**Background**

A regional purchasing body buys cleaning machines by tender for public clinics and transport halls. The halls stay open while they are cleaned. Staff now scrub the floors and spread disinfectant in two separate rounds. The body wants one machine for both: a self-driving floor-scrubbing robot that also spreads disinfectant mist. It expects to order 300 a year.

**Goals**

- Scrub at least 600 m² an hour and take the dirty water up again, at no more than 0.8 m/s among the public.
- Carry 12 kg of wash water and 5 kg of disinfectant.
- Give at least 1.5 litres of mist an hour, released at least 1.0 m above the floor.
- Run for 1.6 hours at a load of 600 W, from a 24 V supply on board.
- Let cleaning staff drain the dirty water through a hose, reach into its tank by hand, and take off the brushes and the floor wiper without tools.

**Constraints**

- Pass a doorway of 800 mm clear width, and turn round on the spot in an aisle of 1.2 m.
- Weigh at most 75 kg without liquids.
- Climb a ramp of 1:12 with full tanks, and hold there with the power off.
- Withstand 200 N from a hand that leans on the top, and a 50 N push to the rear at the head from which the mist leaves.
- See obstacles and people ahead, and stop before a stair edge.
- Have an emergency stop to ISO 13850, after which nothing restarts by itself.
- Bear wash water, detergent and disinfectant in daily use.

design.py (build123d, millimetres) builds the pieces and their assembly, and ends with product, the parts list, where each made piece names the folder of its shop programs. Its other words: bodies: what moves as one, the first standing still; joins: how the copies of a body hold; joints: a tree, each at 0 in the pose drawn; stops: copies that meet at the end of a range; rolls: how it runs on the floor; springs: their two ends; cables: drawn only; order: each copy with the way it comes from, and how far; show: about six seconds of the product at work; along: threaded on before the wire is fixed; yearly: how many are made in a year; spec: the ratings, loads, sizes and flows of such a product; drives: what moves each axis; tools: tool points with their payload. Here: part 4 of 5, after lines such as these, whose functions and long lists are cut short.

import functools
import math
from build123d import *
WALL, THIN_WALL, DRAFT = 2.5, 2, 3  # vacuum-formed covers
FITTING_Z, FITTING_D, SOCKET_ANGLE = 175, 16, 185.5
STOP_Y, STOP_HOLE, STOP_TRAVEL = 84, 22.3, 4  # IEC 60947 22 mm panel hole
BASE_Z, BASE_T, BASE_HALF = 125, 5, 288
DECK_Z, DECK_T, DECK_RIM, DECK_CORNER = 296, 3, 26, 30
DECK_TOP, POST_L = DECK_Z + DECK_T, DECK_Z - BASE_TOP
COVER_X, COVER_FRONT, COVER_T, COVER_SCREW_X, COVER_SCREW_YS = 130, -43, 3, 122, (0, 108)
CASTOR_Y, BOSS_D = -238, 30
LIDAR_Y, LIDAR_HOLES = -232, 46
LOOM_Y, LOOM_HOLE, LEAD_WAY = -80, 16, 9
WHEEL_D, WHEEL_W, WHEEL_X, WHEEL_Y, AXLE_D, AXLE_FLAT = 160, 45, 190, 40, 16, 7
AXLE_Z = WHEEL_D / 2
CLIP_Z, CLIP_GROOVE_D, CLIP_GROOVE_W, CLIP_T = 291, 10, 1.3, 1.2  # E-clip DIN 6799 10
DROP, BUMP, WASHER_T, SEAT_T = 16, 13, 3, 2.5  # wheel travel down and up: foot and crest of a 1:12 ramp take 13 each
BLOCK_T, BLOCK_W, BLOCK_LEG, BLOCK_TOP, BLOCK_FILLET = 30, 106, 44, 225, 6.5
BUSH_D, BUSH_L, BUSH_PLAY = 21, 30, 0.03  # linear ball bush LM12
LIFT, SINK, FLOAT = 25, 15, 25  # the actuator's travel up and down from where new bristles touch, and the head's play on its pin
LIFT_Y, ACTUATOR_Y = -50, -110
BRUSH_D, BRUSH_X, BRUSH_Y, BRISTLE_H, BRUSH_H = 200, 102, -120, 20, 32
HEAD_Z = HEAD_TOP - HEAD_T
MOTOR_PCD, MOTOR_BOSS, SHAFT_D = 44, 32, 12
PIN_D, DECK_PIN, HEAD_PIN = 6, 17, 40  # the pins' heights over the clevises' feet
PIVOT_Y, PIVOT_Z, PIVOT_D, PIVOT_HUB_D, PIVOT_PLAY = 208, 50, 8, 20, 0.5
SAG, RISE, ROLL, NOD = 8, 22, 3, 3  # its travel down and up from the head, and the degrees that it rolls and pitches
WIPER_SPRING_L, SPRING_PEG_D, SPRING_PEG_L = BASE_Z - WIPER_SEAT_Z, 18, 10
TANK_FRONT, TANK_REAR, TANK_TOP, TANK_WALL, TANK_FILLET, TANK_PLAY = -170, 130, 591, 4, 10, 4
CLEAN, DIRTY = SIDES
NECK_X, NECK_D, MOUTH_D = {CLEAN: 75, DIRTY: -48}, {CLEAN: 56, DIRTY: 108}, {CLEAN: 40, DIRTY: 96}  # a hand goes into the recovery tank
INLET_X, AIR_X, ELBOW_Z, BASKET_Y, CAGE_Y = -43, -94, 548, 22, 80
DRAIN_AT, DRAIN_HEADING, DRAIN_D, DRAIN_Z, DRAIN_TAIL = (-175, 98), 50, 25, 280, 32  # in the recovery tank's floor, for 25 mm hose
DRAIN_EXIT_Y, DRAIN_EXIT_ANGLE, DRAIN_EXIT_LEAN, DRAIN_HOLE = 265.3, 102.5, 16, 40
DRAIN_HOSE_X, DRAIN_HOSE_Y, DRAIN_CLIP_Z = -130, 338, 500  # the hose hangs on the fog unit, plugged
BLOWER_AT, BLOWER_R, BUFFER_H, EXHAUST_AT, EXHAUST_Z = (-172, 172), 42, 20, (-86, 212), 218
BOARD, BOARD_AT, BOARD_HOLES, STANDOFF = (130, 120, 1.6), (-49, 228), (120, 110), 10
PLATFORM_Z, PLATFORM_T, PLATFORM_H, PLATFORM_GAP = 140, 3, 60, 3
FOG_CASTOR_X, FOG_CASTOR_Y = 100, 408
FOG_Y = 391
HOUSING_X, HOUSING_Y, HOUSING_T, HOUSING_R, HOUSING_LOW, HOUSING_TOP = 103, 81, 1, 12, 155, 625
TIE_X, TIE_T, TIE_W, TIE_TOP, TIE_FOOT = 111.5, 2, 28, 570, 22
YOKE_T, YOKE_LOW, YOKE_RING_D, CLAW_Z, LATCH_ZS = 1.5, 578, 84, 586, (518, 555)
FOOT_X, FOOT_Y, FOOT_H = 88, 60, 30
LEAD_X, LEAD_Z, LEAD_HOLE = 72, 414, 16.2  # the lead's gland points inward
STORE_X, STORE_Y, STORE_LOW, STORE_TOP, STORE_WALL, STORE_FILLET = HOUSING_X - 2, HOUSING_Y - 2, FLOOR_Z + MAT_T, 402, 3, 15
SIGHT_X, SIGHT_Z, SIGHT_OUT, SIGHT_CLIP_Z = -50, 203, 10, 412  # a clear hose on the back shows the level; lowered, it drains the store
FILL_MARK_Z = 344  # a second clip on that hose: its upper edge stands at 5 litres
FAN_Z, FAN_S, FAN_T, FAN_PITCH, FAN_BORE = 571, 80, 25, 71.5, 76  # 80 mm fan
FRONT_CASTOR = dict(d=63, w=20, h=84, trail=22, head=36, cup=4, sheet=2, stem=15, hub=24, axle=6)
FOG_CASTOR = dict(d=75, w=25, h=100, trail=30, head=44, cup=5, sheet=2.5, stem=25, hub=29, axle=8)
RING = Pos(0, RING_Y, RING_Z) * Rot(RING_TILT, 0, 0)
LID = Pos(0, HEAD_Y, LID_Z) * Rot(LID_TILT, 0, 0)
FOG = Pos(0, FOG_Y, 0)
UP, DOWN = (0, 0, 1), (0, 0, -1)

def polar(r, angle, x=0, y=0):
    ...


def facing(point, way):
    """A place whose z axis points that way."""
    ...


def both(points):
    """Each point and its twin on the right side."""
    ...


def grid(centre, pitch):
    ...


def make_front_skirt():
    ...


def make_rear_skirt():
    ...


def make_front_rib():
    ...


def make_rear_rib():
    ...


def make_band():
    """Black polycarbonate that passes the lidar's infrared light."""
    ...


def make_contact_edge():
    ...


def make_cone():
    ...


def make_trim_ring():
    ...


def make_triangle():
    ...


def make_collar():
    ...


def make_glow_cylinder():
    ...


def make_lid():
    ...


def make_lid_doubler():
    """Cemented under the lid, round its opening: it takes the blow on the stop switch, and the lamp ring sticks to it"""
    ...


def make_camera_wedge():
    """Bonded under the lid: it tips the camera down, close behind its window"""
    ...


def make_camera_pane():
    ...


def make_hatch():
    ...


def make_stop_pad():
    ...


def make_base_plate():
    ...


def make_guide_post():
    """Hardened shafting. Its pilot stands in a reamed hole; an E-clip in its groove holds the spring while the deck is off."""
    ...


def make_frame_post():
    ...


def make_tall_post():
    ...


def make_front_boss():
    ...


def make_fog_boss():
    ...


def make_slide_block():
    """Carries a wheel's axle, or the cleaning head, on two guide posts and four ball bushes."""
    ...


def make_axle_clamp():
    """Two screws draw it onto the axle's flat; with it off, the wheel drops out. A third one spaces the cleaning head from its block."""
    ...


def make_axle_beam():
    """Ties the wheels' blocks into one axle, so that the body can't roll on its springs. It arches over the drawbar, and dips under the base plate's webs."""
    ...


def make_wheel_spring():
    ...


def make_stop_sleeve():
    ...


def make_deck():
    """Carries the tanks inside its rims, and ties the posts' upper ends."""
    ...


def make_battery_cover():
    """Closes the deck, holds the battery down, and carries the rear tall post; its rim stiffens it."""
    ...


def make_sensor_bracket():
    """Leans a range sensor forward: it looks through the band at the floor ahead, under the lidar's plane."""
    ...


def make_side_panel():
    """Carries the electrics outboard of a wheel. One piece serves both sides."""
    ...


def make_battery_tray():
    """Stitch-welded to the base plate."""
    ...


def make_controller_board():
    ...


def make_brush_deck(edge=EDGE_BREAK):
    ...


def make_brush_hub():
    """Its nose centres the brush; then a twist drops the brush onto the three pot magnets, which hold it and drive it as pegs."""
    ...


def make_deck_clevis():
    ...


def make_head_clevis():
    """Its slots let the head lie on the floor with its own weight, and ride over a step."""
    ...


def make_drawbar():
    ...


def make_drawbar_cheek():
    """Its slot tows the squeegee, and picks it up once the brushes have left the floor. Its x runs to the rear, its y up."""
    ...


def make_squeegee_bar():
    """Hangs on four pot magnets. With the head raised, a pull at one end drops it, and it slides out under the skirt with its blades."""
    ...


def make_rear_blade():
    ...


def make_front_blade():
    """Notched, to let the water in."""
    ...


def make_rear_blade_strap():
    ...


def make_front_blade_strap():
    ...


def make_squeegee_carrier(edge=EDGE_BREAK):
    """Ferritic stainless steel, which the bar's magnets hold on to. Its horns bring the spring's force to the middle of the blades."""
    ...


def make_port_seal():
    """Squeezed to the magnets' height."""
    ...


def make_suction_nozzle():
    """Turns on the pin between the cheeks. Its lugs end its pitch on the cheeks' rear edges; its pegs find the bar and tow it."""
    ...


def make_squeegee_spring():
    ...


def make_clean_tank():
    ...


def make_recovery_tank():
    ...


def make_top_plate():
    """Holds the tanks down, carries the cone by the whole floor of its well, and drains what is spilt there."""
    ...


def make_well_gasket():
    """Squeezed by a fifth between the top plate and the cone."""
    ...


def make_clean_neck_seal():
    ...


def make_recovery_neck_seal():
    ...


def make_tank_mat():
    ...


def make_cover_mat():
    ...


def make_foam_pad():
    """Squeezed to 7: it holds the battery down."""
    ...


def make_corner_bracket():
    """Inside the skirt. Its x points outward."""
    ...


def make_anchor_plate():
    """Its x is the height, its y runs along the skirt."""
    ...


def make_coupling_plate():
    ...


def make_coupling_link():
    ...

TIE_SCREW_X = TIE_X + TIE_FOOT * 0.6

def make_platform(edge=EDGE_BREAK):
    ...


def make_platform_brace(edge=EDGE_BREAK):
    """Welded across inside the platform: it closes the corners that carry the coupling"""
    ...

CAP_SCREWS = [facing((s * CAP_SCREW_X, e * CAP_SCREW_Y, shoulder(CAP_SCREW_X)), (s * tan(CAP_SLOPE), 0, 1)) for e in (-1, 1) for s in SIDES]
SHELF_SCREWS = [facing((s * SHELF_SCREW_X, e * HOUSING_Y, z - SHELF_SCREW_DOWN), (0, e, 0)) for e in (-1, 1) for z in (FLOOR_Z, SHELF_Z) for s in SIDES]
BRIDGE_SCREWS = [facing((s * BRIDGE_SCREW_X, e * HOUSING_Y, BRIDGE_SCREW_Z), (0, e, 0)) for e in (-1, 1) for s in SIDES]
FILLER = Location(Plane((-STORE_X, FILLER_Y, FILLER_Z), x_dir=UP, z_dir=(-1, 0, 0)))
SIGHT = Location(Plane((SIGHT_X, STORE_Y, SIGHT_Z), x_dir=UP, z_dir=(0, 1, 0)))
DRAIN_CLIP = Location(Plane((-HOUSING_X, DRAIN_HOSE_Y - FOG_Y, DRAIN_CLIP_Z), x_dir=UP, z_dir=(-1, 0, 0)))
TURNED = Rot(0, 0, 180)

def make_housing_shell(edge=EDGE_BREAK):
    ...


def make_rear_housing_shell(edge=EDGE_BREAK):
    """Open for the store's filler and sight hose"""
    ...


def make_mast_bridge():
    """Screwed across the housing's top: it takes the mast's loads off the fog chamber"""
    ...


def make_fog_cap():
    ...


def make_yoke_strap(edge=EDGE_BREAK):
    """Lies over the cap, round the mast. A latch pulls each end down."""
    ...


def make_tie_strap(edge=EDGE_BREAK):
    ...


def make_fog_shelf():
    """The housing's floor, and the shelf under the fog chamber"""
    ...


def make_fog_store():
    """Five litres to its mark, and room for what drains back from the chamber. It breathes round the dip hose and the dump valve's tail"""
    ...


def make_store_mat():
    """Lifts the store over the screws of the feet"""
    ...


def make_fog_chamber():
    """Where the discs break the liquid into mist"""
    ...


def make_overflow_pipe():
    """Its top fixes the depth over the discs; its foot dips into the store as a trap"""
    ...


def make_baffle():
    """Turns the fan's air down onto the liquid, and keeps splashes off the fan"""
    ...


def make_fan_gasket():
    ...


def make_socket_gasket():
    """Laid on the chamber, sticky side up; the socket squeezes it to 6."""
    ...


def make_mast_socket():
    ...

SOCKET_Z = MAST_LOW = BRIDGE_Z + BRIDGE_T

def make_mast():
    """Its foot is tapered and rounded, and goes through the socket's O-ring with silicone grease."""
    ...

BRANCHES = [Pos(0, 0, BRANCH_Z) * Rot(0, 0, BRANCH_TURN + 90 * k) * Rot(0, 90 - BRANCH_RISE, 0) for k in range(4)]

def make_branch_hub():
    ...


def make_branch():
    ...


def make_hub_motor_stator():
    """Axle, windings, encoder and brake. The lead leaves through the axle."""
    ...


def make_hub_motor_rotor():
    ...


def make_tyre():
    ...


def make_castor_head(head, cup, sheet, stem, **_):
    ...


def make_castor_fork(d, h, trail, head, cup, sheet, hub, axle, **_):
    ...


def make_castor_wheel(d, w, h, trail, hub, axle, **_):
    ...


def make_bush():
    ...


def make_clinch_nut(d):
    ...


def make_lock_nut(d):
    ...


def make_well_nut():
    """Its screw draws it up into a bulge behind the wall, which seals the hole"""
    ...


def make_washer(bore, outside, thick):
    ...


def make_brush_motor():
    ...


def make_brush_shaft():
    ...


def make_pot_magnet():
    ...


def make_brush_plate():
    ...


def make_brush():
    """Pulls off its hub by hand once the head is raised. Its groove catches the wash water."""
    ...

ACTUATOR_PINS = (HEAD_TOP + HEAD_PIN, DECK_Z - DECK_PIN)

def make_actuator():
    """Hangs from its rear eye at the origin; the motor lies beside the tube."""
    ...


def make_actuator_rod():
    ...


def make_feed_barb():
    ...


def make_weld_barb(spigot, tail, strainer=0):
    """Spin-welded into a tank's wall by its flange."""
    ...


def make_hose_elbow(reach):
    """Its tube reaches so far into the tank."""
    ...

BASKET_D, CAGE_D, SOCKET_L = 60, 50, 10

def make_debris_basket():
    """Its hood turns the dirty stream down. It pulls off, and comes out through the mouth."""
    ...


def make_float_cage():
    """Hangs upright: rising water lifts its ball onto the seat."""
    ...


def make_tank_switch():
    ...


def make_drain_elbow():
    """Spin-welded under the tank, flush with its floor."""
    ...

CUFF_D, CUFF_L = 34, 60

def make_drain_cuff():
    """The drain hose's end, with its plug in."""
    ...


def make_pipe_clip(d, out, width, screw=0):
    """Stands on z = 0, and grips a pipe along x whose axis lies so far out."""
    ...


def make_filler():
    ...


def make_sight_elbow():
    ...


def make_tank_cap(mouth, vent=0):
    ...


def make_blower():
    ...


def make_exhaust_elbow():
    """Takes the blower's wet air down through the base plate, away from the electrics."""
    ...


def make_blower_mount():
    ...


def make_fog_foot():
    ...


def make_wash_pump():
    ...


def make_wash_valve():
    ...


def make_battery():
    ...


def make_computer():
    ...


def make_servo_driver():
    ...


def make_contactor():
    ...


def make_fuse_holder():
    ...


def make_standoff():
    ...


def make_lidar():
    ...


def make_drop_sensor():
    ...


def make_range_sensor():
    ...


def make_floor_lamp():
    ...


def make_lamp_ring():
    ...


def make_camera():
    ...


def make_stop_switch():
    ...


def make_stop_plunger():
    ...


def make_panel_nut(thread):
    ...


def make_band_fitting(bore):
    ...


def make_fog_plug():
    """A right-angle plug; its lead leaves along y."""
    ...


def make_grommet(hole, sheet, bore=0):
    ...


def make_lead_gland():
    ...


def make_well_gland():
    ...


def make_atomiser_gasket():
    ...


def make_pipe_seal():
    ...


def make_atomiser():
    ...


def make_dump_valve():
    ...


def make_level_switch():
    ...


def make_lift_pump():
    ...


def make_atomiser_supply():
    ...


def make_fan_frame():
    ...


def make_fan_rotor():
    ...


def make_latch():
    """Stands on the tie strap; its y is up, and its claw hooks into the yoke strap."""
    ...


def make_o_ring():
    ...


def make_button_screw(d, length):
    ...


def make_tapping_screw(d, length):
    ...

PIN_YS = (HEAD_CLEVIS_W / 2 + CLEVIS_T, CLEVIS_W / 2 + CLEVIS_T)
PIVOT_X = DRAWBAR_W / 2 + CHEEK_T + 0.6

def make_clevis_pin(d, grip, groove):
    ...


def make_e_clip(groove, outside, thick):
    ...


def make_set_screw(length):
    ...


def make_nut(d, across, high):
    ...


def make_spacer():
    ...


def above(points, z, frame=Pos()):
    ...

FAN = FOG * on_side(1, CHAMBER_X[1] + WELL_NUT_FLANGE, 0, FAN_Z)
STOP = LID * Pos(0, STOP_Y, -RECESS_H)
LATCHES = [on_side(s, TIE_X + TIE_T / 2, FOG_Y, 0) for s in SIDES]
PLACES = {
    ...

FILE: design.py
    "Housing screw": [FOG * place for place in SHELF_SCREWS + BRIDGE_SCREWS],
    "Lead gland": [FOG * facing((LEAD_X, HOUSING_T - HOUSING_Y, LEAD_Z), (0, 1, 0))],
    "Gland nut": [FOG * facing((LEAD_X, -HOUSING_Y, LEAD_Z), (0, -1, 0))],
    "Filler": [FOG * FILLER],
    "Sight elbow": [FOG * SIGHT],
    "Sight clip": [FOG * SIGHT * Pos(z - SIGHT_Z, 0, HOUSING_Y - STORE_Y) for z in (SIGHT_CLIP_Z, FILL_MARK_Z)],
    "Hose clip": [FOG * DRAIN_CLIP],
    "Clip screw": [FOG * DRAIN_CLIP * Pos(0, 0, 4)],
    "Drain cuff": [Pos(DRAIN_HOSE_X, DRAIN_HOSE_Y, DRAIN_CLIP_Z)],
    "Cap screw": [FOG * place for place in CAP_SCREWS],
    "Tie strap": [FOG, FOG * TURNED],
    "Tie screw": above(both([(TIE_SCREW_X, FOG_Y)]), PLATFORM_Z + TIE_T),
    "Latch": LATCHES,
    "Latch screw": [place * Pos(0, z, 3) for place in LATCHES for z in LATCH_ZS],
    "Latch nut": [place * Pos(0, z, -TIE_T) * Rot(180, 0, 0) for place in LATCHES for z in LATCH_ZS],
    "Mast": [FOG * Pos(0, 0, MAST_LOW)],
    "Branch": [FOG * place for place in BRANCHES],
}

BUTTON_SCREWS = {
    "Post screw": (6, 16), "Axle screw": (6, 30), "Corner screw": (5, 10), "Cover screw": (5, 8), "Panel screw": (5, 8), "Board screw": (3, 6),
    "Unit screw": (4, 6), "Lidar screw": (3, 10), "Pump screw": (4, 8), "Motor screw": (5, 10),
    "Drawbar screw": (5, 12), "Yoke screw": (6, 30), "Blade screw": (4, 12), "Clevis screw": (5, 8), "Tall post screw": (6, 16),
    "Deck screw": (6, 16), "Small deck screw": (5, 8), "Rim screw": (4, 12), "Cone screw": (5, 16), "Anchor screw": (6, 35),
    "Coupling screw": (4, 8), "Link screw": (5, 12), "Foot screw": (6, 10), "Shelf unit screw": (3, 6), "Tie screw": (5, 8), "Latch screw": (4, 10),
    "Fan screw": (4, 40), "Socket screw": (4, 12), "Beam screw": (6, 16), "Bracket screw": (4, 8), "Nozzle screw": (4, 8), "Cheek screw": (5, 12), "Peg screw": (6, 16),
}
TAPPING_SCREWS = {"Housing screw": (3.5, 9.5), "Cap screw": (3.5, 9.5), "Clip screw": (3.5, 9.5)}
LOCK_NUTS = {"Blower nut": 6, "Anchor nut": 6, "Drawbar nut": 5, "Cheek nut": 5, "Latch nut": 4}
CLINCH_NUTS = {"Panel nut": 5, "Unit nut": 4, "Clevis nut": 5, "Cover nut": 5, "Link nut": 5, "Tie nut": 5, "Shelf nut": 3, "Cone nut": 5, "Socket nut": 4}


def nuts(name):
    return placed(name, make_lock_nut(LOCK_NUTS[name]) if name in LOCK_NUTS else make_clinch_nut(CLINCH_NUTS[name]))


def placed(name, piece):
    return [place * piece for place in PLACES[name]]


def screws(name):
    return placed(name, make_button_screw(*BUTTON_SCREWS[name]) if name in BUTTON_SCREWS else make_tapping_screw(*TAPPING_SCREWS[name]))


if __name__ == "__main__":
    assembly = Compound(children=[
        *placed("Base plate", make_base_plate()),  # Base plate
        *placed("Front boss", make_front_boss()),  # Front boss
        *placed("Front castor head", make_castor_head(**FRONT_CASTOR)),  # Front castor head
        *placed("Front castor fork", make_castor_fork(**FRONT_CASTOR)),  # Front castor fork
        *placed("Front castor wheel", make_castor_wheel(**FRONT_CASTOR)),  # Front castor wheel
        *placed("Guide post", make_guide_post()),  # Guide post
        *placed("Frame post", make_frame_post()),  # Frame post
        *placed("Post washer", make_washer(6.4, 17, COVER_T)),  # Post washer
        *screws("Post screw"),  # Post screw
        *placed("Lower stop washer", make_washer(11.6, 23, WASHER_T)),  # Lower stop washer
        *placed("Upper stop washer", make_washer(11.6, 19, WASHER_T)),  # Upper stop washer
        *placed("Slide block", make_slide_block()),  # Slide block
        *placed("Upper bush", make_bush()),  # Upper bush
        *placed("Lower bush", make_bush()),  # Lower bush
        *placed("Hub motor stator", make_hub_motor_stator()),  # Hub motor stator
        *placed("Hub motor rotor", make_hub_motor_rotor()),  # Hub motor rotor
        *placed("Tyre", make_tyre()),  # Tyre
        *placed("Axle clamp", make_axle_clamp()),  # Axle clamp
        *screws("Axle screw"),  # Axle screw
        *placed("Stop sleeve", make_stop_sleeve()),  # Stop sleeve
        *placed("Wheel spring", make_wheel_spring()),  # Wheel spring
        *placed("Lower spring seat", make_washer(13, 24, SEAT_T)),  # Lower spring seat
        *placed("Upper spring seat", make_washer(13, 24, SEAT_T)),  # Upper spring seat
        *placed("Spring clip", make_e_clip(CLIP_GROOVE_D, 20, CLIP_T)),  # Spring clip
        *placed("Axle beam", make_axle_beam()),  # Axle beam
        *screws("Beam screw"),  # Beam screw
        *placed("Corner bracket", make_corner_bracket()),  # Corner bracket
        *screws("Corner screw"),  # Corner screw
        *placed("Battery tray", make_battery_tray()),  # Battery tray
        *placed("Battery", make_battery()),  # Battery
        *placed("Side panel", make_side_panel()),  # Side panel
        *screws("Panel screw"),  # Panel screw
        *placed("Standoff", make_standoff()),  # Standoff
        *placed("Controller board", make_controller_board()),  # Controller board
        *screws("Board screw"),  # Board screw
        *placed("Contactor", make_contactor()),  # Contactor
        *placed("Fuse holder", make_fuse_holder()),  # Fuse holder
        *placed("Computer", make_computer()),  # Computer

        *placed("Servo driver", make_servo_driver()),  # Servo driver
        *nuts("Unit nut"),  # Unit nut
        *screws("Unit screw"),  # Unit screw
        *placed("Lidar", make_lidar()),  # Lidar
        *screws("Lidar screw"),  # Lidar screw
        *placed("Drop sensor", make_drop_sensor()),  # Drop sensor
        *placed("Sensor bracket", make_sensor_bracket()),  # Sensor bracket
        *screws("Bracket screw"),  # Bracket screw
        *placed("Range sensor", make_range_sensor()),  # Range sensor
        *placed("Floor lamp", make_floor_lamp()),  # Floor lamp
        *placed("Blower", make_blower()),  # Blower
        *placed("Exhaust elbow", make_exhaust_elbow()),  # Exhaust elbow
        *placed("Blower mount", make_blower_mount()),  # Blower mount
        *nuts("Blower nut"),  # Blower nut
        *placed("Wash pump", make_wash_pump()),  # Wash pump
        *placed("Wash valve", make_wash_valve()),  # Wash valve
        *screws("Pump screw"),  # Pump screw
        *placed("Brush deck", make_brush_deck()),  # Brush deck
        *placed("Brush motor", make_brush_motor()),  # Brush motor
        *placed("Brush shaft", make_brush_shaft()),  # Brush shaft
        *screws("Motor screw"),  # Motor screw
        *placed("Feed barb", make_feed_barb()),  # Feed barb
        *placed("Brush hub", make_brush_hub()),  # Brush hub
        *placed("Hub set screw", make_set_screw(10)),  # Hub set screw
        *placed("Brush magnet", make_pot_magnet()),  # Brush magnet
        *placed("Brush", make_brush()),  # Brush
        *placed("Brush plate", make_brush_plate()),  # Brush plate
        *placed("Drawbar", make_drawbar()),  # Drawbar
        *screws("Drawbar screw"),  # Drawbar screw
        *nuts("Drawbar nut"),  # Drawbar nut
        *screws("Yoke screw"),  # Yoke screw
        *placed("Squeegee bar", make_squeegee_bar()),  # Squeegee bar
        *placed("Rear blade", make_rear_blade()),  # Rear blade
        *placed("Front blade", make_front_blade()),  # Front blade
        *placed("Rear blade strap", make_rear_blade_strap()),  # Rear blade strap
        *placed("Front blade strap", make_front_blade_strap()),  # Front blade strap
        *placed("Suction nozzle", make_suction_nozzle()),  # Suction nozzle
        *screws("Blade screw"),  # Blade screw
        *placed("Bar magnet", make_pot_magnet()),  # Bar magnet
        *placed("Squeegee carrier", make_squeegee_carrier()),  # Squeegee carrier
        *placed("Port seal", make_port_seal()),  # Port seal
        *screws("Nozzle screw"),  # Nozzle screw
        *placed("Drawbar cheek", make_drawbar_cheek()),  # Drawbar cheek
        *screws("Cheek screw"),  # Cheek screw
        *nuts("Cheek nut"),  # Cheek nut
        *placed("Pivot pin", make_clevis_pin(PIVOT_D, 2 * PIVOT_X - 0.25, 6)),  # Pivot pin
        *placed("Pivot clip", make_e_clip(6, 12, 0.7)),  # Pivot clip
        *placed("Squeegee spring", make_squeegee_spring()),  # Squeegee spring
        *placed("Spring peg", make_washer(6.4, SPRING_PEG_D, SPRING_PEG_L)),  # Spring peg
        *screws("Peg screw"),  # Peg screw
        *placed("Head clevis", make_head_clevis()),  # Head clevis
        *placed("Deck clevis", make_deck_clevis()),  # Deck clevis
        *nuts("Clevis nut"),  # Clevis nut
        *placed("Actuator", make_actuator()),  # Actuator
        *placed("Actuator rod", make_actuator_rod()),  # Actuator rod
        *placed("Clevis pin", make_clevis_pin(PIN_D, 2 * PIN_YS[0], 5)),  # Clevis pin
        *placed("Deck pin", make_clevis_pin(PIN_D, 2 * PIN_YS[1], 5)),  # Deck pin
        *placed("Pin clip", make_e_clip(5, 11, 0.7)),  # Pin clip
        *screws("Clevis screw"),  # Clevis screw
        *placed("Deck", make_deck()),  # Deck
        *placed("Loom grommet", make_grommet(LOOM_HOLE, DECK_T, 12)),  # Loom grommet
        *placed("Lead grommet", make_grommet(LEAD_WAY, BASE_T, 5)),  # Lead grommet
        *placed("Skirt grommet", make_grommet(LEAD_WAY, WALL, 5)),  # Skirt grommet
        *placed("Hose grommet", make_grommet(DRAIN_HOLE, WALL, DRAIN_D + 8)),  # Hose grommet
        *placed("Battery cover", make_battery_cover()),  # Battery cover
        *nuts("Cover nut"),  # Cover nut
        *screws("Cover screw"),  # Cover screw
        *placed("Cover mat", make_cover_mat()),  # Cover mat
        *placed("Tall post", make_tall_post()),  # Tall post
        *screws("Tall post screw"),  # Tall post screw
        *screws("Deck screw"),  # Deck screw
        *nuts("Panel nut"),  # Panel nut
        *screws("Small deck screw"),  # Small deck screw
        *placed("Tank mat", make_tank_mat()),  # Tank mat
        *placed("Clean tank", make_clean_tank()),  # Clean tank
        *placed("Recovery tank", make_recovery_tank()),  # Recovery tank
        *placed("Strainer", make_weld_barb(12, 6.5, 30)),  # Strainer
        *placed("Drain elbow", make_drain_elbow()),  # Drain elbow
        *placed("Inlet elbow", make_hose_elbow(TANK_REAR - BASKET_Y - BASKET_D / 2 + 2)),  # Inlet elbow
        *placed("Debris basket", make_debris_basket()),  # Debris basket
        *placed("Float elbow", make_hose_elbow(TANK_REAR - CAGE_Y - CAGE_D / 2 + 2)),  # Float elbow
        *placed("Float cage", make_float_cage()),  # Float cage
        *placed("Switch seal", make_pipe_seal()),  # Switch seal
        *placed("Tank switch", make_tank_switch()),  # Tank switch
        *placed("Foam pad", make_foam_pad()),  # Foam pad
        *placed("Top plate", make_top_plate()),  # Top plate
        *nuts("Cone nut"),  # Cone nut
        *placed("Clean neck seal", make_clean_neck_seal()),  # Clean neck seal
        *placed("Recovery neck seal", make_recovery_neck_seal()),  # Recovery neck seal
        *placed("Well gasket", make_well_gasket()),  # Well gasket
        *placed("Well gland", make_well_gland()),  # Well gland
        *placed("Spill barb", make_feed_barb()),  # Spill barb
        *placed("Vented cap", make_tank_cap(MOUTH_D[CLEAN], vent=2)),  # Vented cap
        *placed("Tank cap", make_tank_cap(MOUTH_D[DIRTY])),  # Tank cap
        *placed("Front skirt", make_front_skirt()),  # Front skirt
        *placed("Rear skirt", make_rear_skirt()),  # Rear skirt
        *placed("Contact edge", make_contact_edge()),  # Contact edge
        *placed("Band", make_band()),  # Band
        *placed("Cone", make_cone()),  # Cone
        *placed("Front rib", make_front_rib()),  # Front rib
        *placed("Rear rib", make_rear_rib()),  # Rear rib
        *screws("Rim screw"),  # Rim screw
        *placed("Fog socket", make_band_fitting(10)),  # Fog socket
        *placed("Fog plug", make_fog_plug()),  # Fog plug
        *placed("Power button", make_band_fitting(0.5)),  # Power button
        *placed("Charge socket", make_band_fitting(10)),  # Charge socket
        *placed("Reset button", make_band_fitting(0.5)),  # Reset button
        *placed("Band nut", make_panel_nut(FITTING_D)),  # Band nut
        *placed("Cone washer", make_washer(5.3, 19, 2.5)),  # Cone washer
        *screws("Cone screw"),  # Cone screw
        *placed("Lamp ring", make_lamp_ring()),  # Lamp ring
        *placed("Trim ring", make_trim_ring()),  # Trim ring
        *placed("Triangle", make_triangle()),  # Triangle
        *placed("Glow cylinder", make_glow_cylinder()),  # Glow cylinder
        *placed("Collar", make_collar()),  # Collar
        *placed("Camera", make_camera()),  # Camera
        *placed("Camera wedge", make_camera_wedge()),  # Camera wedge
        *placed("Lid", make_lid()),  # Lid
        *placed("Lid doubler", make_lid_doubler()),  # Lid doubler
        *placed("Camera pane", make_camera_pane()),  # Camera pane
        *placed("Stop switch", make_stop_switch()),  # Stop switch
        *placed("Stop plunger", make_stop_plunger()),  # Stop plunger
        *placed("Stop nut", make_panel_nut(22)),  # Stop nut
        *placed("Stop pad", make_stop_pad()),  # Stop pad
        *placed("Hatch", make_hatch()),  # Hatch
        *placed("Spacer", make_spacer()),  # Spacer
        *placed("Anchor plate", make_anchor_plate()),  # Anchor plate
        *screws("Anchor screw"),  # Anchor screw
        *nuts("Anchor nut"),  # Anchor nut
        *placed("Coupling plate", make_coupling_plate()),  # Coupling plate
        *screws("Coupling screw"),  # Coupling screw
        *placed("Coupling link", make_coupling_link()),  # Coupling link
        *nuts("Tie nut"),  # Tie nut
        *nuts("Link nut"),  # Link nut
        *screws("Link screw"),  # Link screw
        *placed("Platform", make_platform()),  # Platform
        *placed("Platform brace", make_platform_brace()),  # Platform brace
        *placed("Fog boss", make_fog_boss()),  # Fog boss
        *placed("Fog castor head", make_castor_head(**FOG_CASTOR)),  # Fog castor head
        *placed("Fog castor fork", make_castor_fork(**FOG_CASTOR)),  # Fog castor fork
        *placed("Fog castor wheel", make_castor_wheel(**FOG_CASTOR)),  # Fog castor wheel
        *placed("Fog foot", make_fog_foot()),  # Fog foot
        *screws("Foot screw"),  # Foot screw
        *placed("Fog shelf", make_fog_shelf()),  # Fog shelf
        *placed("Store mat", make_store_mat()),  # Store mat
        *placed("Fog store", make_fog_store()),  # Fog store
        *placed("Fog chamber", make_fog_chamber()),  # Fog chamber
        *placed("Fog cap", make_fog_cap()),  # Fog cap
        *placed("Yoke strap", make_yoke_strap()),  # Yoke strap
        *placed("Branch hub", make_branch_hub()),  # Branch hub
        *placed("Level switch", make_level_switch()),  # Level switch
        *placed("Atomiser", make_atomiser()),  # Atomiser
        *placed("Atomiser gasket", make_atomiser_gasket()),  # Atomiser gasket
        *placed("Atomiser nut", make_nut(12, 18, 6)),  # Atomiser nut
        *placed("Pipe seal", make_pipe_seal()),  # Pipe seal
        *placed("Overflow pipe", make_overflow_pipe()),  # Overflow pipe
        *placed("Dump valve", make_dump_valve()),  # Dump valve
        *placed("Chamber barb", make_weld_barb(10, 4.5)),  # Chamber barb
        *placed("Lift pump", make_lift_pump()),  # Lift pump
        *placed("Atomiser supply", make_atomiser_supply()),  # Atomiser supply
        *nuts("Shelf nut"),  # Shelf nut
        *screws("Shelf unit screw"),  # Shelf unit screw
        *placed("Baffle", make_baffle()),  # Baffle
        *placed("Fan frame", make_fan_frame()),  # Fan frame
        *placed("Fan rotor", make_fan_rotor()),  # Fan rotor
        *placed("Well nut", make_well_nut()),  # Well nut
        *placed("Fan gasket", make_fan_gasket()),  # Fan gasket
        *screws("Fan screw"),  # Fan screw
        *placed("Socket gasket", make_socket_gasket()),  # Socket gasket
        *placed("Mast bridge", make_mast_bridge()),  # Mast bridge
        *nuts("Socket nut"),  # Socket nut
        *placed("Mast socket", make_mast_socket()),  # Mast socket
        *screws("Socket screw"),  # Socket screw
        *placed("Mast seal", make_o_ring()),  # Mast seal
        *placed("Housing shell", make_housing_shell()),  # Housing shell
        *placed("Rear housing shell", make_rear_housing_shell()),  # Rear housing shell
        *screws("Housing screw"),  # Housing screw
        *placed("Lead gland", make_lead_gland()),  # Lead gland
        *placed("Gland nut", make_panel_nut(16)),  # Gland nut
        *placed("Filler", make_filler()),  # Filler
        *placed("Sight elbow", make_sight_elbow()),  # Sight elbow
        *placed("Sight clip", make_pipe_clip(9, SIGHT_OUT + STORE_Y - HOUSING_Y, 12)),  # Sight clip
        *placed("Hose clip", make_pipe_clip(CUFF_D, -DRAIN_HOSE_X - HOUSING_X, 16, screw=4)),  # Hose clip
        *screws("Clip screw"),  # Clip screw
        *placed("Drain cuff", make_drain_cuff()),  # Drain cuff
        *screws("Cap screw"),  # Cap screw
        *placed("Tie strap", make_tie_strap()),  # Tie strap
        *screws("Tie screw"),  # Tie screw
        *placed("Latch", make_latch()),  # Latch
        *screws("Latch screw"),  # Latch screw
        *nuts("Latch nut"),  # Latch nut
        *placed("Mast", make_mast()),  # Mast
        *placed("Branch", make_branch()),  # Branch
    ])


# ---------------------------------------------------------------- the product

def each(*names):
    return [f"{name}-{k + 1}" for name in names for k in range(len(PLACES[name]))]


def some(name, *numbers):
    return [f"{name}-{k}" for k in numbers]


def made(material, finish, *names, **more):
    return {name: {"folder": name.lower().replace(" ", "_"), "material": material, "finish": finish, **more} for name in names}


def unit(sold_as, material, finish, grams, *threads):
    return {"bought": sold_as, "material": material, "finish": finish, "grams": grams, **({"threads": list(threads)} if threads else {})}


def stud(d, pitch, z0, z1, at=(0, 0)):
    return {"male": True, "d": d, "pitch": pitch, "from": [*at, z0], "to": [*at, z1]}


def tapped(d, pitch, z0, z1, at=(0, 0)):
    return {**stud(d, pitch, z0, z1, at), "male": False}


def castor(which, sizes, grams):
    name = f"stem castor {sizes['d']} mm, M10 x {sizes['stem']}, rubber tread"
    return {f"{which} castor head": unit(name, "steel", "zinc steel", grams[0], stud(10, 1.5, 0, sizes["stem"])),
            f"{which} castor fork": unit(name, "steel", "zinc steel", grams[1]),
            f"{which} castor wheel": unit(name, "PP", "dark grey rubber", grams[2])}


WHITE, WHITE_PAINT, BLACK = "#f4f2ee plastic", "#f2f0ec paint", "black plastic"
EPOXY = "black paint"  # a coat on wetted aluminium and magnets; fits and threads are masked
STEEL, STAINLESS, SHEET_ALUMINIUM, BAR_ALUMINIUM = "mild steel S235", "stainless steel 304", "aluminium 5052-H32", "aluminium 6061-T6"
HUB_MOTOR = "hub servo motor 24 V 100 W, 160 x 45, 4.7 N m, 180 rpm, with 4096-line encoder, spring-applied brake 6 N m 24 V 8 W, sealed bearings and tyre"
GEAR_MOTOR = "planetary gear motor 24 V 90 W, 18:1, 180 rpm, 3.5 N m, with shaft seal"
ACTUATOR = "linear actuator 24 V 20 W, 500 N, 10 mm/s, stroke 40, self-locking, with limit switches"
BRUSH_UNIT = "disc scrubbing brush 200 mm, nylon bristles, with a magnetic stainless drive plate"
FAN_UNIT = "waterproof fan 80 x 25 with brushless motor, 24 V 3 W"
STOP_UNIT = "emergency stop switch 22 mm, latching, pull to release, 2 NC, 24 V 3 A"

PIECES = {
    **made("ABS", WHITE, "Front skirt", "Rear skirt", "Front rib", "Rear rib", "Cone", "Lid", "Lid doubler", "Fog cap"),
    **made("ABS", "#f7c600 plastic", "Hatch"),  # the stop pad's yellow ground
    **made("PC", "#0b0b0d plastic", "Band"),
    **made("ABS", "copper", "Trim ring"),
    **made("PETG", "clear", "Collar"),
    **made("acrylic", "#1a1214 plastic", "Triangle", "Camera pane"),
    **made("acrylic", "#fffbe8 plastic", "Glow cylinder"),
    **made("PA12", "#c8161d paint", "Stop pad"),
    **made("PA12", BLACK, "Suction nozzle", "Baffle", "Camera wedge"),
    **made("PVC", WHITE, "Mast", "Branch hub", "Branch", "Overflow pipe"),
    **made("PVC", BLACK, "Mast socket"),
    **made("HDPE", "#e6e8e4 plastic", "Clean tank", "Recovery tank", "Fog store", "Fog chamber"),
    **made("acetal (POM)", BLACK, "Stop sleeve"),
    **made("rubber NR", "#b0281c rubber", "Rear blade", "Front blade"),
    **made("foam", "black rubber", "Tank mat", "Cover mat", "Foam pad", "Store mat", "Fan gasket", "Socket gasket",
           "Port seal", "Clean neck seal", "Recovery neck seal"),  # closed-cell EPDM, self-adhesive
    **made("rubber EPDM", "black rubber", "Well gasket"),
    **made(STEEL, "#34363a paint", "Base plate", "Front boss", "Battery tray"),
    **made(STEEL, "zinc steel", "Side panel", "Head clevis", "Deck clevis", "Corner bracket", "Sensor bracket"),
    **made(STEEL, "blackened steel", "Coupling link"),
    **made(STEEL, WHITE_PAINT, "Coupling plate", "Platform", "Platform brace", "Fog boss"),
    **made("steel DC01", WHITE_PAINT, "Housing shell", "Rear housing shell"),
    **made("hardened shaft steel", "chrome", "Guide post"),
    **made("stainless steel 430", "stainless steel", "Squeegee carrier"),
    **made(STAINLESS, "stainless steel", "Axle beam", "Brush deck", "Drawbar", "Drawbar cheek", "Squeegee spring", "Rear blade strap", "Front blade strap",
           "Anchor plate", "Tie strap", "Yoke strap"),
    **made(SHEET_ALUMINIUM, "aluminium", "Deck", "Battery cover", "Top plate", "Fog shelf", "Mast bridge"),
    **made(SHEET_ALUMINIUM, EPOXY, "Squeegee bar"),
    **made(BAR_ALUMINIUM, "aluminium", "Frame post", "Tall post"),
    **made(BAR_ALUMINIUM, EPOXY, "Slide block", "Axle clamp", "Brush hub"),
    **made("spring steel", "zinc steel", "Wheel spring"),
    **made("FR4", "green", "Controller board"),
    "Hub motor stator": unit(HUB_MOTOR, "steel", "steel", 1750),
    "Hub motor rotor": unit(HUB_MOTOR, "aluminium", "black paint", 1150),
    "Tyre": unit(HUB_MOTOR, "rubber", "black rubber", 350),
    **castor("Front", FRONT_CASTOR, (37, 72, 58)), **castor("Fog", FOG_CASTOR, (63, 118, 101)),
    **{name: unit("linear ball bush 12 x 21 x 30, standard, 410 N, sealed", "bearing steel", "ground steel", 32) for name in ("Upper bush", "Lower bush")},
    "Lower stop washer": unit("rubber washer 11.6 x 23 x 3", "rubber NBR", "black rubber", 1.2),
    "Upper stop washer": unit("rubber washer 11.6 x 19 x 3", "rubber NBR", "black rubber", 0.7),
    "Post washer": unit("heavy washer DIN 7349 6.4 x 17 x 3", "steel", "zinc steel", 4.6),
    "Brush motor": unit(GEAR_MOTOR, "steel", "black paint", 1500, *[tapped(5, 0.8, 0, 10, polar(MOTOR_PCD / 2, a)) for a in (0, 90, 180, 270)]),
    "Brush shaft": unit(GEAR_MOTOR, "steel", "steel", 35),
    "Brush": unit(BRUSH_UNIT, "PP", "#2a5ca8 plastic", 340),
    "Brush plate": unit(BRUSH_UNIT, "steel", "stainless steel", 40),
    "Brush magnet": unit("ferrite pot magnet 16 x 4.5, epoxy-coated, M4 x 6 stud, 18 N", "steel", EPOXY, 5, stud(4, 0.7, 0, -6)),
    "Bar magnet": unit("neodymium pot magnet 16 x 4.5, epoxy-coated, M4 x 6 stud, 95 N", "steel", EPOXY, 7.5, stud(4, 0.7, 0, -6)),
    "Pivot pin": unit("clevis pin 8 x 121 with a groove for an E-clip", STAINLESS, "stainless steel", 50),
    "Spring peg": unit("spacer sleeve 6.4 x 18 x 10", "PA6", WHITE, 2.5),
    "Actuator": unit(ACTUATOR, "aluminium", "aluminium", 650),
    "Actuator rod": unit(ACTUATOR, "aluminium", "stainless steel", 110),
    "Battery": unit("LiFePO4 battery 24 V 40 Ah with protection board, thermistor, and inputs for switch and charger", "ABS", "#23262b plastic", 9000),
    "Blower": unit("brushless bypass suction blower 24 V 200 W with tangential outlet and its driver", "aluminium", BLACK, 1100, *[tapped(6, 1, 0, 12, polar(BLOWER_R, a)) for a in (90, 210, 330)]),
    "Blower mount": unit("rubber buffer 20 x 20, two M6 studs", "rubber NR", "black rubber", 18, stud(6, 1, 0, -13), stud(6, 1, BUFFER_H, BUFFER_H + 10)),
    "Exhaust elbow": unit("rubber hose elbow, bore 30, legs 31 and 108", "rubber EPDM", "black rubber", 55),
    "Fog foot": unit("rubber buffer 20 x 30, tapped M6 at both ends", "rubber NR", "black rubber", 22, tapped(6, 1, 0, 9), tapped(6, 1, FOOT_H, FOOT_H - 9)),
    "Wash pump": unit("diaphragm pump 24 V 10 W, 1 l/min", "PP", BLACK, 260),
    "Wash valve": unit("solenoid valve 24 V 4 W, one inlet, two outlets", "PP", WHITE, 110),
    **{name: unit("hose barb M10 x 1, for 6 mm hose", "PP", WHITE, 2, stud(10, 1, 0, -6)) for name in ("Feed barb", "Spill barb")},
    "Chamber barb": unit("spin-weld hose barb 10, for 4 mm hose", "HDPE", WHITE, 2),
    "Strainer": unit("spin-weld tank outlet 12 with strainer, for 6 mm hose", "HDPE", WHITE, 4),
    "Drain elbow": unit("spin-weld tank elbow 30, for 25 mm hose", "HDPE", WHITE, 12),
    "Drain cuff": unit("end cuff with plug, for 25 mm drain hose", "TPE", BLACK, 30),
    "Hose clip": unit("snap-in pipe clip 34", "PP", BLACK, 6),
    "Sight clip": unit("snap-in hose clip 9, self-adhesive", "PA6", "#2a5ca8 plastic", 1),
    "Sight elbow": unit("push-in tank elbow 10, for 6 mm hose", "TPE", WHITE, 2),
    "Filler": unit("push-in filler elbow 32, mouth 40", "TPE", WHITE, 25),
    "Inlet elbow": unit("push-in tank elbow for 32 mm hose, with inner tube 80", "TPE", BLACK, 40),
    "Float elbow": unit("push-in tank elbow for 32 mm hose, with inner tube 27", "TPE", BLACK, 28),
    "Debris basket": unit("hooded debris basket 60, for a 32 mm tube", "PP", BLACK, 30),
    "Float cage": unit("float shut-off cage 50 with ball and demister sleeve, for a 32 mm tube", "PP", BLACK, 40),
    "Tank switch": unit("push-in side float switch 24 V", "PP", WHITE, 18),
    "Vented cap": unit("push-in tank cap 40 with a breather hole", "TPE", "#2a5ca8 plastic", 18),
    "Tank cap": unit("push-in tank cap 96", "TPE", "#2a5ca8 plastic", 60),
    "Computer": unit("fanless navigation computer 24 V 15 W with inertial unit and Wi-Fi", "aluminium", "black paint", 520),
    "Servo driver": unit("two-channel hub servo driver 24 V, 2 x 15 A, CAN, with two brake outputs", "aluminium", "black paint", 380),
    "Contactor": unit("two-pole DC contactor 24 V 60 A, coil 24 V 2 W", "PBT-GF30 V0", BLACK, 130),
    "Fuse holder": unit("fuse block 32 V with minus bar, and fuses of 40 A for the drives, 20 A for the board and 15 A for the blower", "PBT-GF30 V0", BLACK, 45),
    "Standoff": unit("hexagon standoff M3 x 10, male and female", "brass", "brass", 2, stud(3, 0.5, 0, -5), tapped(3, 0.5, STANDOFF, STANDOFF - 6)),
    "Lidar": unit("2D time-of-flight lidar 5 V 2 W, 20 m", "PC", BLACK, 180, *[tapped(3, 0.5, 0, 8, at) for at in grid((0, 0), (LIDAR_HOLES, LIDAR_HOLES))]),
    "Drop sensor": unit("infrared drop sensor M12 x 1, 5 V 0.1 W", "PBT-GF30", BLACK, 14, stud(12, 1, 0, -22)),
    "Range sensor": unit("sealed time-of-flight range sensor 5 V 0.1 W, 2 m, with switching output, self-adhesive", "PC", BLACK, 4),
    "Floor lamp": unit("sealed LED bar 24 V 1 W, self-adhesive", "PC", "#fff6c8 plastic", 12),
    "Lamp ring": unit("sealed LED ring 24 V 6 W, self-adhesive", "aluminium", "#fff6c8 plastic", 30),
    "Camera": unit("depth camera module 48 x 8 x 6, 5 V 1.5 W, 80 x 50 degrees, USB, self-adhesive", "ABS", BLACK, 6),
    "Stop switch": unit(STOP_UNIT, "PA6", BLACK, 24, stud(22, 1, 0, -16)),
    "Stop plunger": unit(STOP_UNIT, "PA6", BLACK, 4),
    "Stop nut": unit("panel nut M22 x 1", "PA6", BLACK, 2, tapped(22, 1, 0, 4)),
    "Fog socket": unit("sealed panel socket M16, 6 poles, 24 V 10 A", "PA6", BLACK, 12, stud(16, 1, 0, -18)),
    "Charge socket": unit("sealed charging socket M16, 2 poles, 29.2 V 15 A", "PA6", BLACK, 12, stud(16, 1, 0, -18)),
    "Power button": unit("latching push switch M16, 24 V 3 A", "PA6", BLACK, 12, stud(16, 1, 0, -18)),
    "Reset button": unit("momentary push switch M16, 24 V 3 A", "PA6", "#2a5ca8 plastic", 12, stud(16, 1, 0, -18)),
    "Band nut": unit("panel nut M16 x 1", "PA6", BLACK, 1, tapped(16, 1, 0, 4)),
    "Fog plug": unit("sealed right-angle plug M16, 6 poles, 24 V 10 A, with release tab", "PA6", BLACK, 17),
    "Contact edge": unit("self-adhesive hollow contact edge 18 x 14, 24 V", "rubber EPDM", "black rubber", 110),
    "Level switch": unit("push-in float level switch 24 V, stem 216", "PP", WHITE, 20),
    "Atomiser": unit("ultrasonic atomiser 34 V 100 W, four discs, 1.7 MHz, 1.8 l/h, with dry-run cut-out", STAINLESS, "stainless steel", 380, stud(12, 1.75, 0, -16)),
    "Atomiser supply": unit("step-up converter 24 V to 34 V 3 A, with terminal strip", "aluminium", "aluminium", 130),
    "Lift pump": unit("diaphragm pump 24 V 3 W, 0.2 l/min", "PP", BLACK, 70),
    "Dump valve": unit("solenoid valve 24 V 3 W, normally open, with a 20 mm spigot", "PP", BLACK, 60),
    **{name: unit("tank grommet for 20 mm pipe", "rubber EPDM", "black rubber", 3) for name in ("Pipe seal", "Switch seal")},
    "Fan frame": unit(FAN_UNIT, "PBT-GF30", BLACK, 55),
    "Fan rotor": unit(FAN_UNIT, "PBT-GF30", BLACK, 30),
    "Well nut": unit("rubber well nut M4 for an 8 mm hole, brass insert", "rubber EPDM", "black rubber", 1.3, tapped(4, 0.7, -5, -10)),
    "Atomiser gasket": unit("flat rubber washer 12 x 30 x 2", "rubber EPDM", "black rubber", 1.4),
    "Lead gland": {"bought": "GLAND M16", "finish": BLACK},
    "Gland nut": unit("lock nut M16 x 1.5, nylon", "PA6", BLACK, 1, tapped(16, 1.5, 0, 4)),
    "Well gland": unit("cable gland M20 x 1.5, nylon, with a seal for three leads of 3.5 mm", "PA6", BLACK, 13, stud(20, 1.5, 0, -8)),
    "Hose grommet": unit("rubber grommet for a 40 mm hole, bore 33", "rubber EPDM", "white rubber", 4),
    "Loom grommet": unit("rubber grommet for a 16 mm hole, bore 12", "rubber EPDM", "black rubber", 1.2),
    **{name: unit("rubber grommet for a 9 mm hole, bore 5", "rubber EPDM", "black rubber", 0.6) for name in ("Lead grommet", "Skirt grommet")},
    "Cone washer": unit("sealing washer 5.3 x 19 x 2.5, stainless with bonded EPDM", STAINLESS, "stainless steel", 2.5),
    "Clevis pin": unit("clevis pin 6 x 48 with a groove for an E-clip", "steel", "zinc steel", 12),
    "Deck pin": unit("clevis pin 6 x 34 with a groove for an E-clip", "steel", "zinc steel", 9),
    "Latch": unit("draw latch 85 x 40", "PA6-GF30", BLACK, 45),
    "Spacer": unit("spacer sleeve 6.4 x 12 x 15", "aluminium", "aluminium", 3.3),
    "Mast seal": {"bought": "ORING 50x2", "material": "rubber EPDM"},
    **{name: {"bought": "ISO7089 M12"} for name in ("Lower spring seat", "Upper spring seat")},
    "Spring clip": {"bought": "DIN6799 10"}, "Pivot clip": {"bought": "DIN6799 6"}, "Pin clip": {"bought": "DIN6799 5"},
    "Atomiser nut": {"bought": "ISO4035 M12"}, "Hub set screw": {"bought": "ISO4026 M6x10"},
    **{name: {"bought": f"CLINCH M{d}"} for name, d in CLINCH_NUTS.items()},
    **{name: {"bought": f"ISO10511 M{d}"} for name, d in LOCK_NUTS.items()},
    **{name: {"bought": f"ISO7380 M{d}x{length}"} for name, (d, length) in BUTTON_SCREWS.items()},
    **{name: {"bought": f"TAPPING {d}x{length}"} for name, (d, length) in TAPPING_SCREWS.items()},
}
for name in ("Link screw", "Cap screw", "Coupling screw", "Latch screw"):
    PIECES[name]["finish"] = "blackened steel"
# Wetted by wash water or mist; those under the base plate that have no lock nut get thread locker
for name in ("Axle screw", "Yoke screw", "Motor screw", "Hub set screw", "Drawbar screw", "Drawbar nut", "Blade screw", "Fan screw", "Socket screw",
             "Beam screw", "Cheek screw", "Cheek nut", "Nozzle screw", "Pivot clip", "Peg screw", "Cone screw"):
    PIECES[name]["material"] = STAINLESS

HANDS = ((1, "left", 1), (2, "right", -1))  # copy number, name, side
SQUEEGEE = ("Squeegee bar", "Rear blade", "Front blade", "Rear blade strap", "Front blade strap", "Blade screw", "Bar magnet", "Suction nozzle", "Squeegee carrier", "Port seal",
            "Nozzle screw", "Squeegee spring")
CASTOR_SET = (("front", "Front", 1, (0, CASTOR_Y), FRONT_CASTOR), *[(f"{hand} fog", "Fog", k, (s * FOG_CASTOR_X, FOG_CASTOR_Y), FOG_CASTOR) for k, hand, s in HANDS])


def bushes(block):
    return some("Upper bush", 2 * block - 1, 2 * block) + some("Lower bush", 2 * block - 1, 2 * block)


def magnets(hub):
    return some("Brush magnet", 3 * hub - 2, 3 * hub - 1, 3 * hub)


def spot(place, *point):
    return [round(v, 2) for v in (place * Pos(*point)).position]


def way_of(place, sign=1):
    return [round(sign * v, 4) for v in Plane(place).z_dir]


BODIES = {
    "chassis": each("Base plate"),
    "axle": [*some("Slide block", 1, 2), *bushes(1), *bushes(2), *some("Axle clamp", 1, 2), *each("Hub motor stator", "Axle screw", "Axle beam", "Beam screw", "Lower spring seat")],
    **{f"{hand} wheel": [f"Hub motor rotor-{k}", f"Tyre-{k}"] for k, hand, _ in HANDS},
    "lift rod": ["Actuator rod-1", "Clevis pin-1", "Pin clip-1"],
    "head": ["Slide block-3", *bushes(3), "Axle clamp-3", *some("Clevis nut", 1, 2), *each(
        "Head clevis", "Brush deck", "Brush motor", "Motor screw", "Feed barb", "Drawbar", "Drawbar screw", "Drawbar nut", "Yoke screw", "Clevis screw",
        "Drawbar cheek", "Cheek screw", "Cheek nut")],
    "squeegee pin": each("Pivot pin", "Pivot clip"),
    "squeegee": each(*SQUEEGEE),
    **{f"{hand} brush": [f"Brush shaft-{k}", f"Brush hub-{k}", f"Hub set screw-{k}", f"Brush-{k}", f"Brush plate-{k}", *magnets(k)] for k, hand, _ in HANDS},
    **{f"{name} castor {part}": [f"{piece} castor {part}-{k}"] for name, piece, k, _, _ in CASTOR_SET for part in ("fork", "wheel")},
    "fan rotor": each("Fan rotor"),
    "stop button": each("Stop plunger", "Stop pad"),
    "hatch": each("Hatch"),
}


def joint(name, kind, on, moves, at, axis, **more):
    return {"name": name, "type": kind, "on": on, "moves": moves, "at": list(at), "axis": list(axis), **more}


JOINTS = [
    joint("suspension", "slide", "chassis", "axle", (0, WHEEL_Y, BLOCK_TOP), UP, range=[-DROP, BUMP]),  # the wheels drop only where the floor does
    *[joint(f"{hand} wheel", "hinge", "axle", f"{hand} wheel", (s * WHEEL_X, WHEEL_Y, AXLE_Z), (1, 0, 0)) for _, hand, s in HANDS],
    joint("head lift", "slide", "chassis", "lift rod", (0, ACTUATOR_Y, ACTUATOR_PINS[0]), UP, range=[-SINK, LIFT]),
    joint("head float", "slide", "lift rod", "head", (0, LIFT_Y, BLOCK_TOP), UP, range=[0, FLOAT], holds_by="load"),  # the head itself runs on two posts of the chassis
    joint("squeegee", "turn-slide", "head", "squeegee pin", (0, PIVOT_Y, PIVOT_Z), UP, about=[0, 1, 0], range={"slide": [-SAG, RISE], "turn": [-ROLL, ROLL]},
          after={"head lift": SAG + 6}, holds_by="load"),  # on the floor it goes only as the floor does
    joint("squeegee pitch", "hinge", "squeegee pin", "squeegee", (0, PIVOT_Y, PIVOT_Z), (1, 0, 0), range=[-NOD, NOD], after={"head lift": LIFT}, holds_by="load"),
    *[joint(f"{hand} brush", "hinge", "head", f"{hand} brush", (s * BRUSH_X, BRUSH_Y, HEAD_Z), UP) for _, hand, s in HANDS],
    *[joint(f"{name} swivel", "hinge", "chassis", f"{name} castor fork", (*at, c["h"] - c["cup"]), UP) for name, _, _, at, c in CASTOR_SET],
    *[joint(f"{name} castor", "hinge", f"{name} castor fork", f"{name} castor wheel", (at[0], at[1] + c["trail"], c["d"] / 2), (1, 0, 0)) for name, _, _, at, c in CASTOR_SET],
    joint("fog fan", "hinge", "chassis", "fan rotor", spot(FAN, 0, 0, FAN_T / 2), (1, 0, 0)),
    joint("stop button", "slide", "chassis", "stop button", spot(STOP), way_of(LID), range=[-STOP_TRAVEL, 0], holds_by=["Stop switch-1", "Stop plunger-1"]),
    joint("hatch", "slide", "chassis", "hatch", spot(LID), way_of(LID), range=[0, 40], loose=True),
]


def joins(kind, on, *names):
    return [[copy, on, kind] for copy in each(*names)]


CLINCHED_IN = {
    "Panel nut": some("Side panel", 1, 2, 1, 2), "Unit nut": ["Side panel-1"] * 4 + ["Side panel-2"] * 8,
    "Clevis nut": ["Head clevis-1"] * 2 + ["Deck clevis-1"] * 2, "Cover nut": ["Deck-1"] * 4,
    "Link nut": ["Platform-1"] * 4 + some("Coupling plate", 1, 1, 2, 2), "Tie nut": ["Platform-1"] * 2, "Shelf nut": ["Fog shelf-2"] * 4,
    "Cone nut": ["Top plate-1"] * 4, "Socket nut": ["Mast bridge-1"] * 4,
}

JOINS = [
    *joins("weld", "Base plate-1", "Front boss", "Battery tray"), *joins("weld", "Platform-1", "Fog boss", "Platform brace"),  # TIG fillets
    *[[nut, sheet, "press"] for name, sheets in CLINCHED_IN.items() for nut, sheet in zip(each(name), sheets)],
    *[[f"Hub motor stator-{k}", f"{piece}-{k}", "clamp"] for k in (1, 2) for piece in ("Axle clamp", "Slide block")],
    *[[magnet, f"Brush plate-{k}", "magnet"] for k in (1, 2) for magnet in magnets(k)],
    *joins("magnet", "Squeegee carrier-1", "Bar magnet"), *joins("glue", "Squeegee carrier-1", "Port seal"),
    *[[bush, f"Slide block-{k}", "glue"] for k in (1, 2, 3) for bush in bushes(k)],  # retaining compound
    *[[f"{end} stop washer-{k}", f"Guide post-{k}", "press"] for end in ("Lower", "Upper") for k in (1, 2, 3, 4)],
    *joins("glue", "Base plate-1", "Floor lamp"),
    *[[sensor, on, "glue"] for sensor, on in zip(each("Range sensor"), each("Sensor bracket") + ["Platform-1"] * 3)],
    *joins("press", "Blower-1", "Exhaust elbow"),
    *joins("glue", "Front skirt-1", "Front rib", "Contact edge"), *joins("glue", "Rear skirt-1", "Rear rib"),
    *joins("glue", "Cone-1", "Trim ring", "Triangle", "Glow cylinder"),
    *joins("glue", "Top plate-1", "Clean neck seal", "Recovery neck seal", "Well gasket"),
    *joins("glue", "Trim ring-1", "Collar"), *joins("glue", "Camera wedge-1", "Camera"),
    *joins("glue", "Lid-1", "Collar", "Glow cylinder", "Camera pane", "Camera wedge", "Lid doubler"), *joins("glue", "Lid doubler-1", "Lamp ring"),
    *joins("glue", "Stop plunger-1", "Stop pad"),
    *joins("glue", "Deck-1", "Tank mat"), *joins("glue", "Battery cover-1", "Cover mat", "Foam pad"), *joins("glue", "Fog shelf-1", "Store mat"),
    *joins("glue", "Baffle-1", "Fan gasket"), *joins("glue", "Mast socket-1", "Socket gasket"),
    ["Vented cap-1", "Clean tank-1", "press"], ["Vented cap-2", "Filler-1", "press"], *joins("press", "Recovery tank-1", "Tank cap", "Inlet elbow", "Float elbow"),
    *joins("press", "Inlet elbow-1", "Debris basket"), *joins("press", "Float elbow-1", "Float cage"), *joins("press", "Fog store-1", "Filler", "Sight elbow"),
    *[[f"Switch seal-{k}", piece, "press"] for k, tank in enumerate(each("Clean tank", "Recovery tank"), 1) for piece in (tank, f"Tank switch-{k}")],
    *joins("clamp", "Hose clip-1", "Drain cuff"), *joins("glue", "Rear housing shell-1", "Sight clip"),
    *joins("press", "Fog chamber-1", "Well nut"),  # they swell in their holes
    *joins("press", "Fog socket-1", "Fog plug"),  # it latches, and its tab lets it go
    *[[f"Pipe seal-{k}", piece, "press"] for k, pieces in enumerate((("Fog chamber-1", "Overflow pipe-1"), ("Fog chamber-1", "Dump valve-1"),
                                                                    ("Fog store-1", "Overflow pipe-1"), ("Fog store-1", "Level switch-1")), 1) for piece in pieces],
    *joins("weld", "Clean tank-1", "Strainer"), *joins("weld", "Recovery tank-1", "Drain elbow"), *joins("weld", "Fog chamber-1", "Chamber barb"),  # spin welds
    *joins("rests", "Mast socket-1", "Mast"),  # its O-ring grips it too
    *joins("glue", "Mast-1", "Branch hub"), *joins("glue", "Branch hub-1", "Branch"),
]


def put(copies, way=UP, travel=30):
    return {"put": copies, "from": list(way), "travel": travel}


def fit(name, travel=None, numbers=None, sign=1):
    """Steps that bring each copy in along its own axis; those that lie alike go in together."""
    ways = {}
    for k, place in enumerate(PLACES[name], 1):
        if not numbers or k in numbers:
            ways.setdefault(tuple(way_of(place, sign)), []).append(f"{name}-{k}")
    length = {**BUTTON_SCREWS, **TAPPING_SCREWS}.get(name, (0, 20))[1]
    return [put(copies, way, travel or length + 4) for way, copies in ways.items()]


def group(name, first, steps, way=UP, travel=30):
    """Built on the bench, and brought in as one."""
    return [{"group": name, "steps": [{"put": first}, *steps]}, put([f"@{name}"], way, travel)]


def clinched(sheet):
    """Steps that press in a sheet's nuts."""
    numbers = {name: [k for k, host in enumerate(hosts, 1) if host == sheet] for name, hosts in CLINCHED_IN.items()}
    return [step for name, ks in numbers.items() if ks for step in fit(name, 8, ks)]


def with_nuts(sheet, way=UP, travel=30):
    return group(f"{sheet} with nuts", [sheet], clinched(sheet), way, travel)


def bushed(block):
    return [put(bushes(block)[:2], UP, BUSH_L + 3), put(bushes(block)[2:], DOWN, BUSH_L + 3)]


FRONT, REAR, LEFT, RIGHT = (0, -1, 0), (0, 1, 0), (1, 0, 0), (-1, 0, 0)
LID_UP, RING_UP = way_of(LID), way_of(RING)


def castor_steps(piece, k):
    return [put([f"{piece} castor {part}-{k}" for part in ("head", "fork", "wheel")], DOWN, 30)]

CHASSIS_STEPS = [
    {"put": each("Base plate")}, put(each("Front boss"), DOWN), put(each("Battery tray")),
    *fit("Lead grommet"), put(each("Guide post", "Frame post")), *fit("Post washer", 8, range(1, 7)), *fit("Post screw"), *fit("Lower stop washer", POST_L),
    *[step for k, hand, _ in HANDS for step in group(f"{hand} carrier", [f"Slide block-{k}"], bushed(k), UP, DECK_Z)],
    put(each("Axle beam"), REAR), *fit("Beam screw"),
    *[step for name in ("Lower spring seat", "Upper stop washer", "Stop sleeve", "Wheel spring", "Upper spring seat") for step in fit(name, DECK_Z - BLOCK_TOP + 5)],
    put(each("Spring clip"), RIGHT, 18), *fit("Spring peg"), *fit("Peg screw"),
    *group("lift block", ["Slide block-3"], bushed(3), UP, DECK_Z),
    put(each("Corner bracket"), DOWN), *fit("Corner screw"),
    *with_nuts("Side panel-1", LEFT), *with_nuts("Side panel-2", RIGHT), *fit("Panel screw"),
    *[step for name in ("Standoff", "Controller board", "Board screw", "Contactor", "Fuse holder", "Computer", "Servo driver", "Unit screw",
                        "Lidar", "Lidar screw", "Wash pump", "Wash valve", "Pump screw") for step in fit(name)],
    *fit("Drop sensor", 30), *fit("Floor lamp", sign=-1),
    *group("blower", each("Blower"), [*fit("Blower mount", sign=-1), put(each("Exhaust elbow"), LEFT)]), *fit("Blower nut"),
]
HEAD_STEPS = [
    put(["Axle clamp-3"], DOWN),
    *group("head", each("Brush deck"), [
        *[put([f"Brush motor-{k}", f"Brush shaft-{k}"], UP, 40) for k in (1, 2)], *fit("Motor screw"), *fit("Feed barb"),
        *with_nuts("Head clevis-1"), *fit("Clevis screw"), put(each("Drawbar"), DOWN), *fit("Drawbar screw"), *fit("Drawbar nut"),
        put(each("Brush hub"), DOWN), put(["Hub set screw-1"], LEFT, 14), put(["Hub set screw-2"], LEFT, 14), *fit("Brush magnet"),
        put(["Drawbar cheek-1"], LEFT), put(["Drawbar cheek-2"], RIGHT), *fit("Cheek screw"), *fit("Cheek nut", 10),
        *group("nozzle", each("Squeegee carrier"), [put(each("Suction nozzle")), *fit("Nozzle screw"), put(each("Port seal"), DOWN)], REAR, 40),
        *fit("Pivot pin", 2 * PIVOT_X + 10), put(each("Pivot clip"), DOWN, 12), *fit("Squeegee spring")], DOWN, 220),
    *fit("Yoke screw"),
    *group("actuator", each("Actuator", "Actuator rod"), [*with_nuts("Deck clevis-1"), *fit("Deck pin", 40), put(["Pin clip-2"], RIGHT, 12)], UP, 240),
    {"put": ["Clevis pin-1"], "path": [[0, -86, 0], [0, 0, -120]]}, put(["Pin clip-1"], RIGHT, 12), *castor_steps("Front", 1),
    *[put([f"Hub motor stator-{k}", f"Hub motor rotor-{k}", f"Tyre-{k}"], DOWN, WHEEL_D) for k in (1, 2)], put(some("Axle clamp", 1, 2), DOWN), *fit("Axle screw"),
    *[put([f"Brush-{k}", f"Brush plate-{k}"], DOWN) for k in (1, 2)],
    *group("squeegee", each("Squeegee bar"), [
        put(each("Rear blade"), REAR), put(each("Rear blade strap"), REAR), put(each("Front blade"), FRONT), put(each("Front blade strap"), FRONT),
        *fit("Blade screw"), *fit("Bar magnet")], DOWN, 20),
]
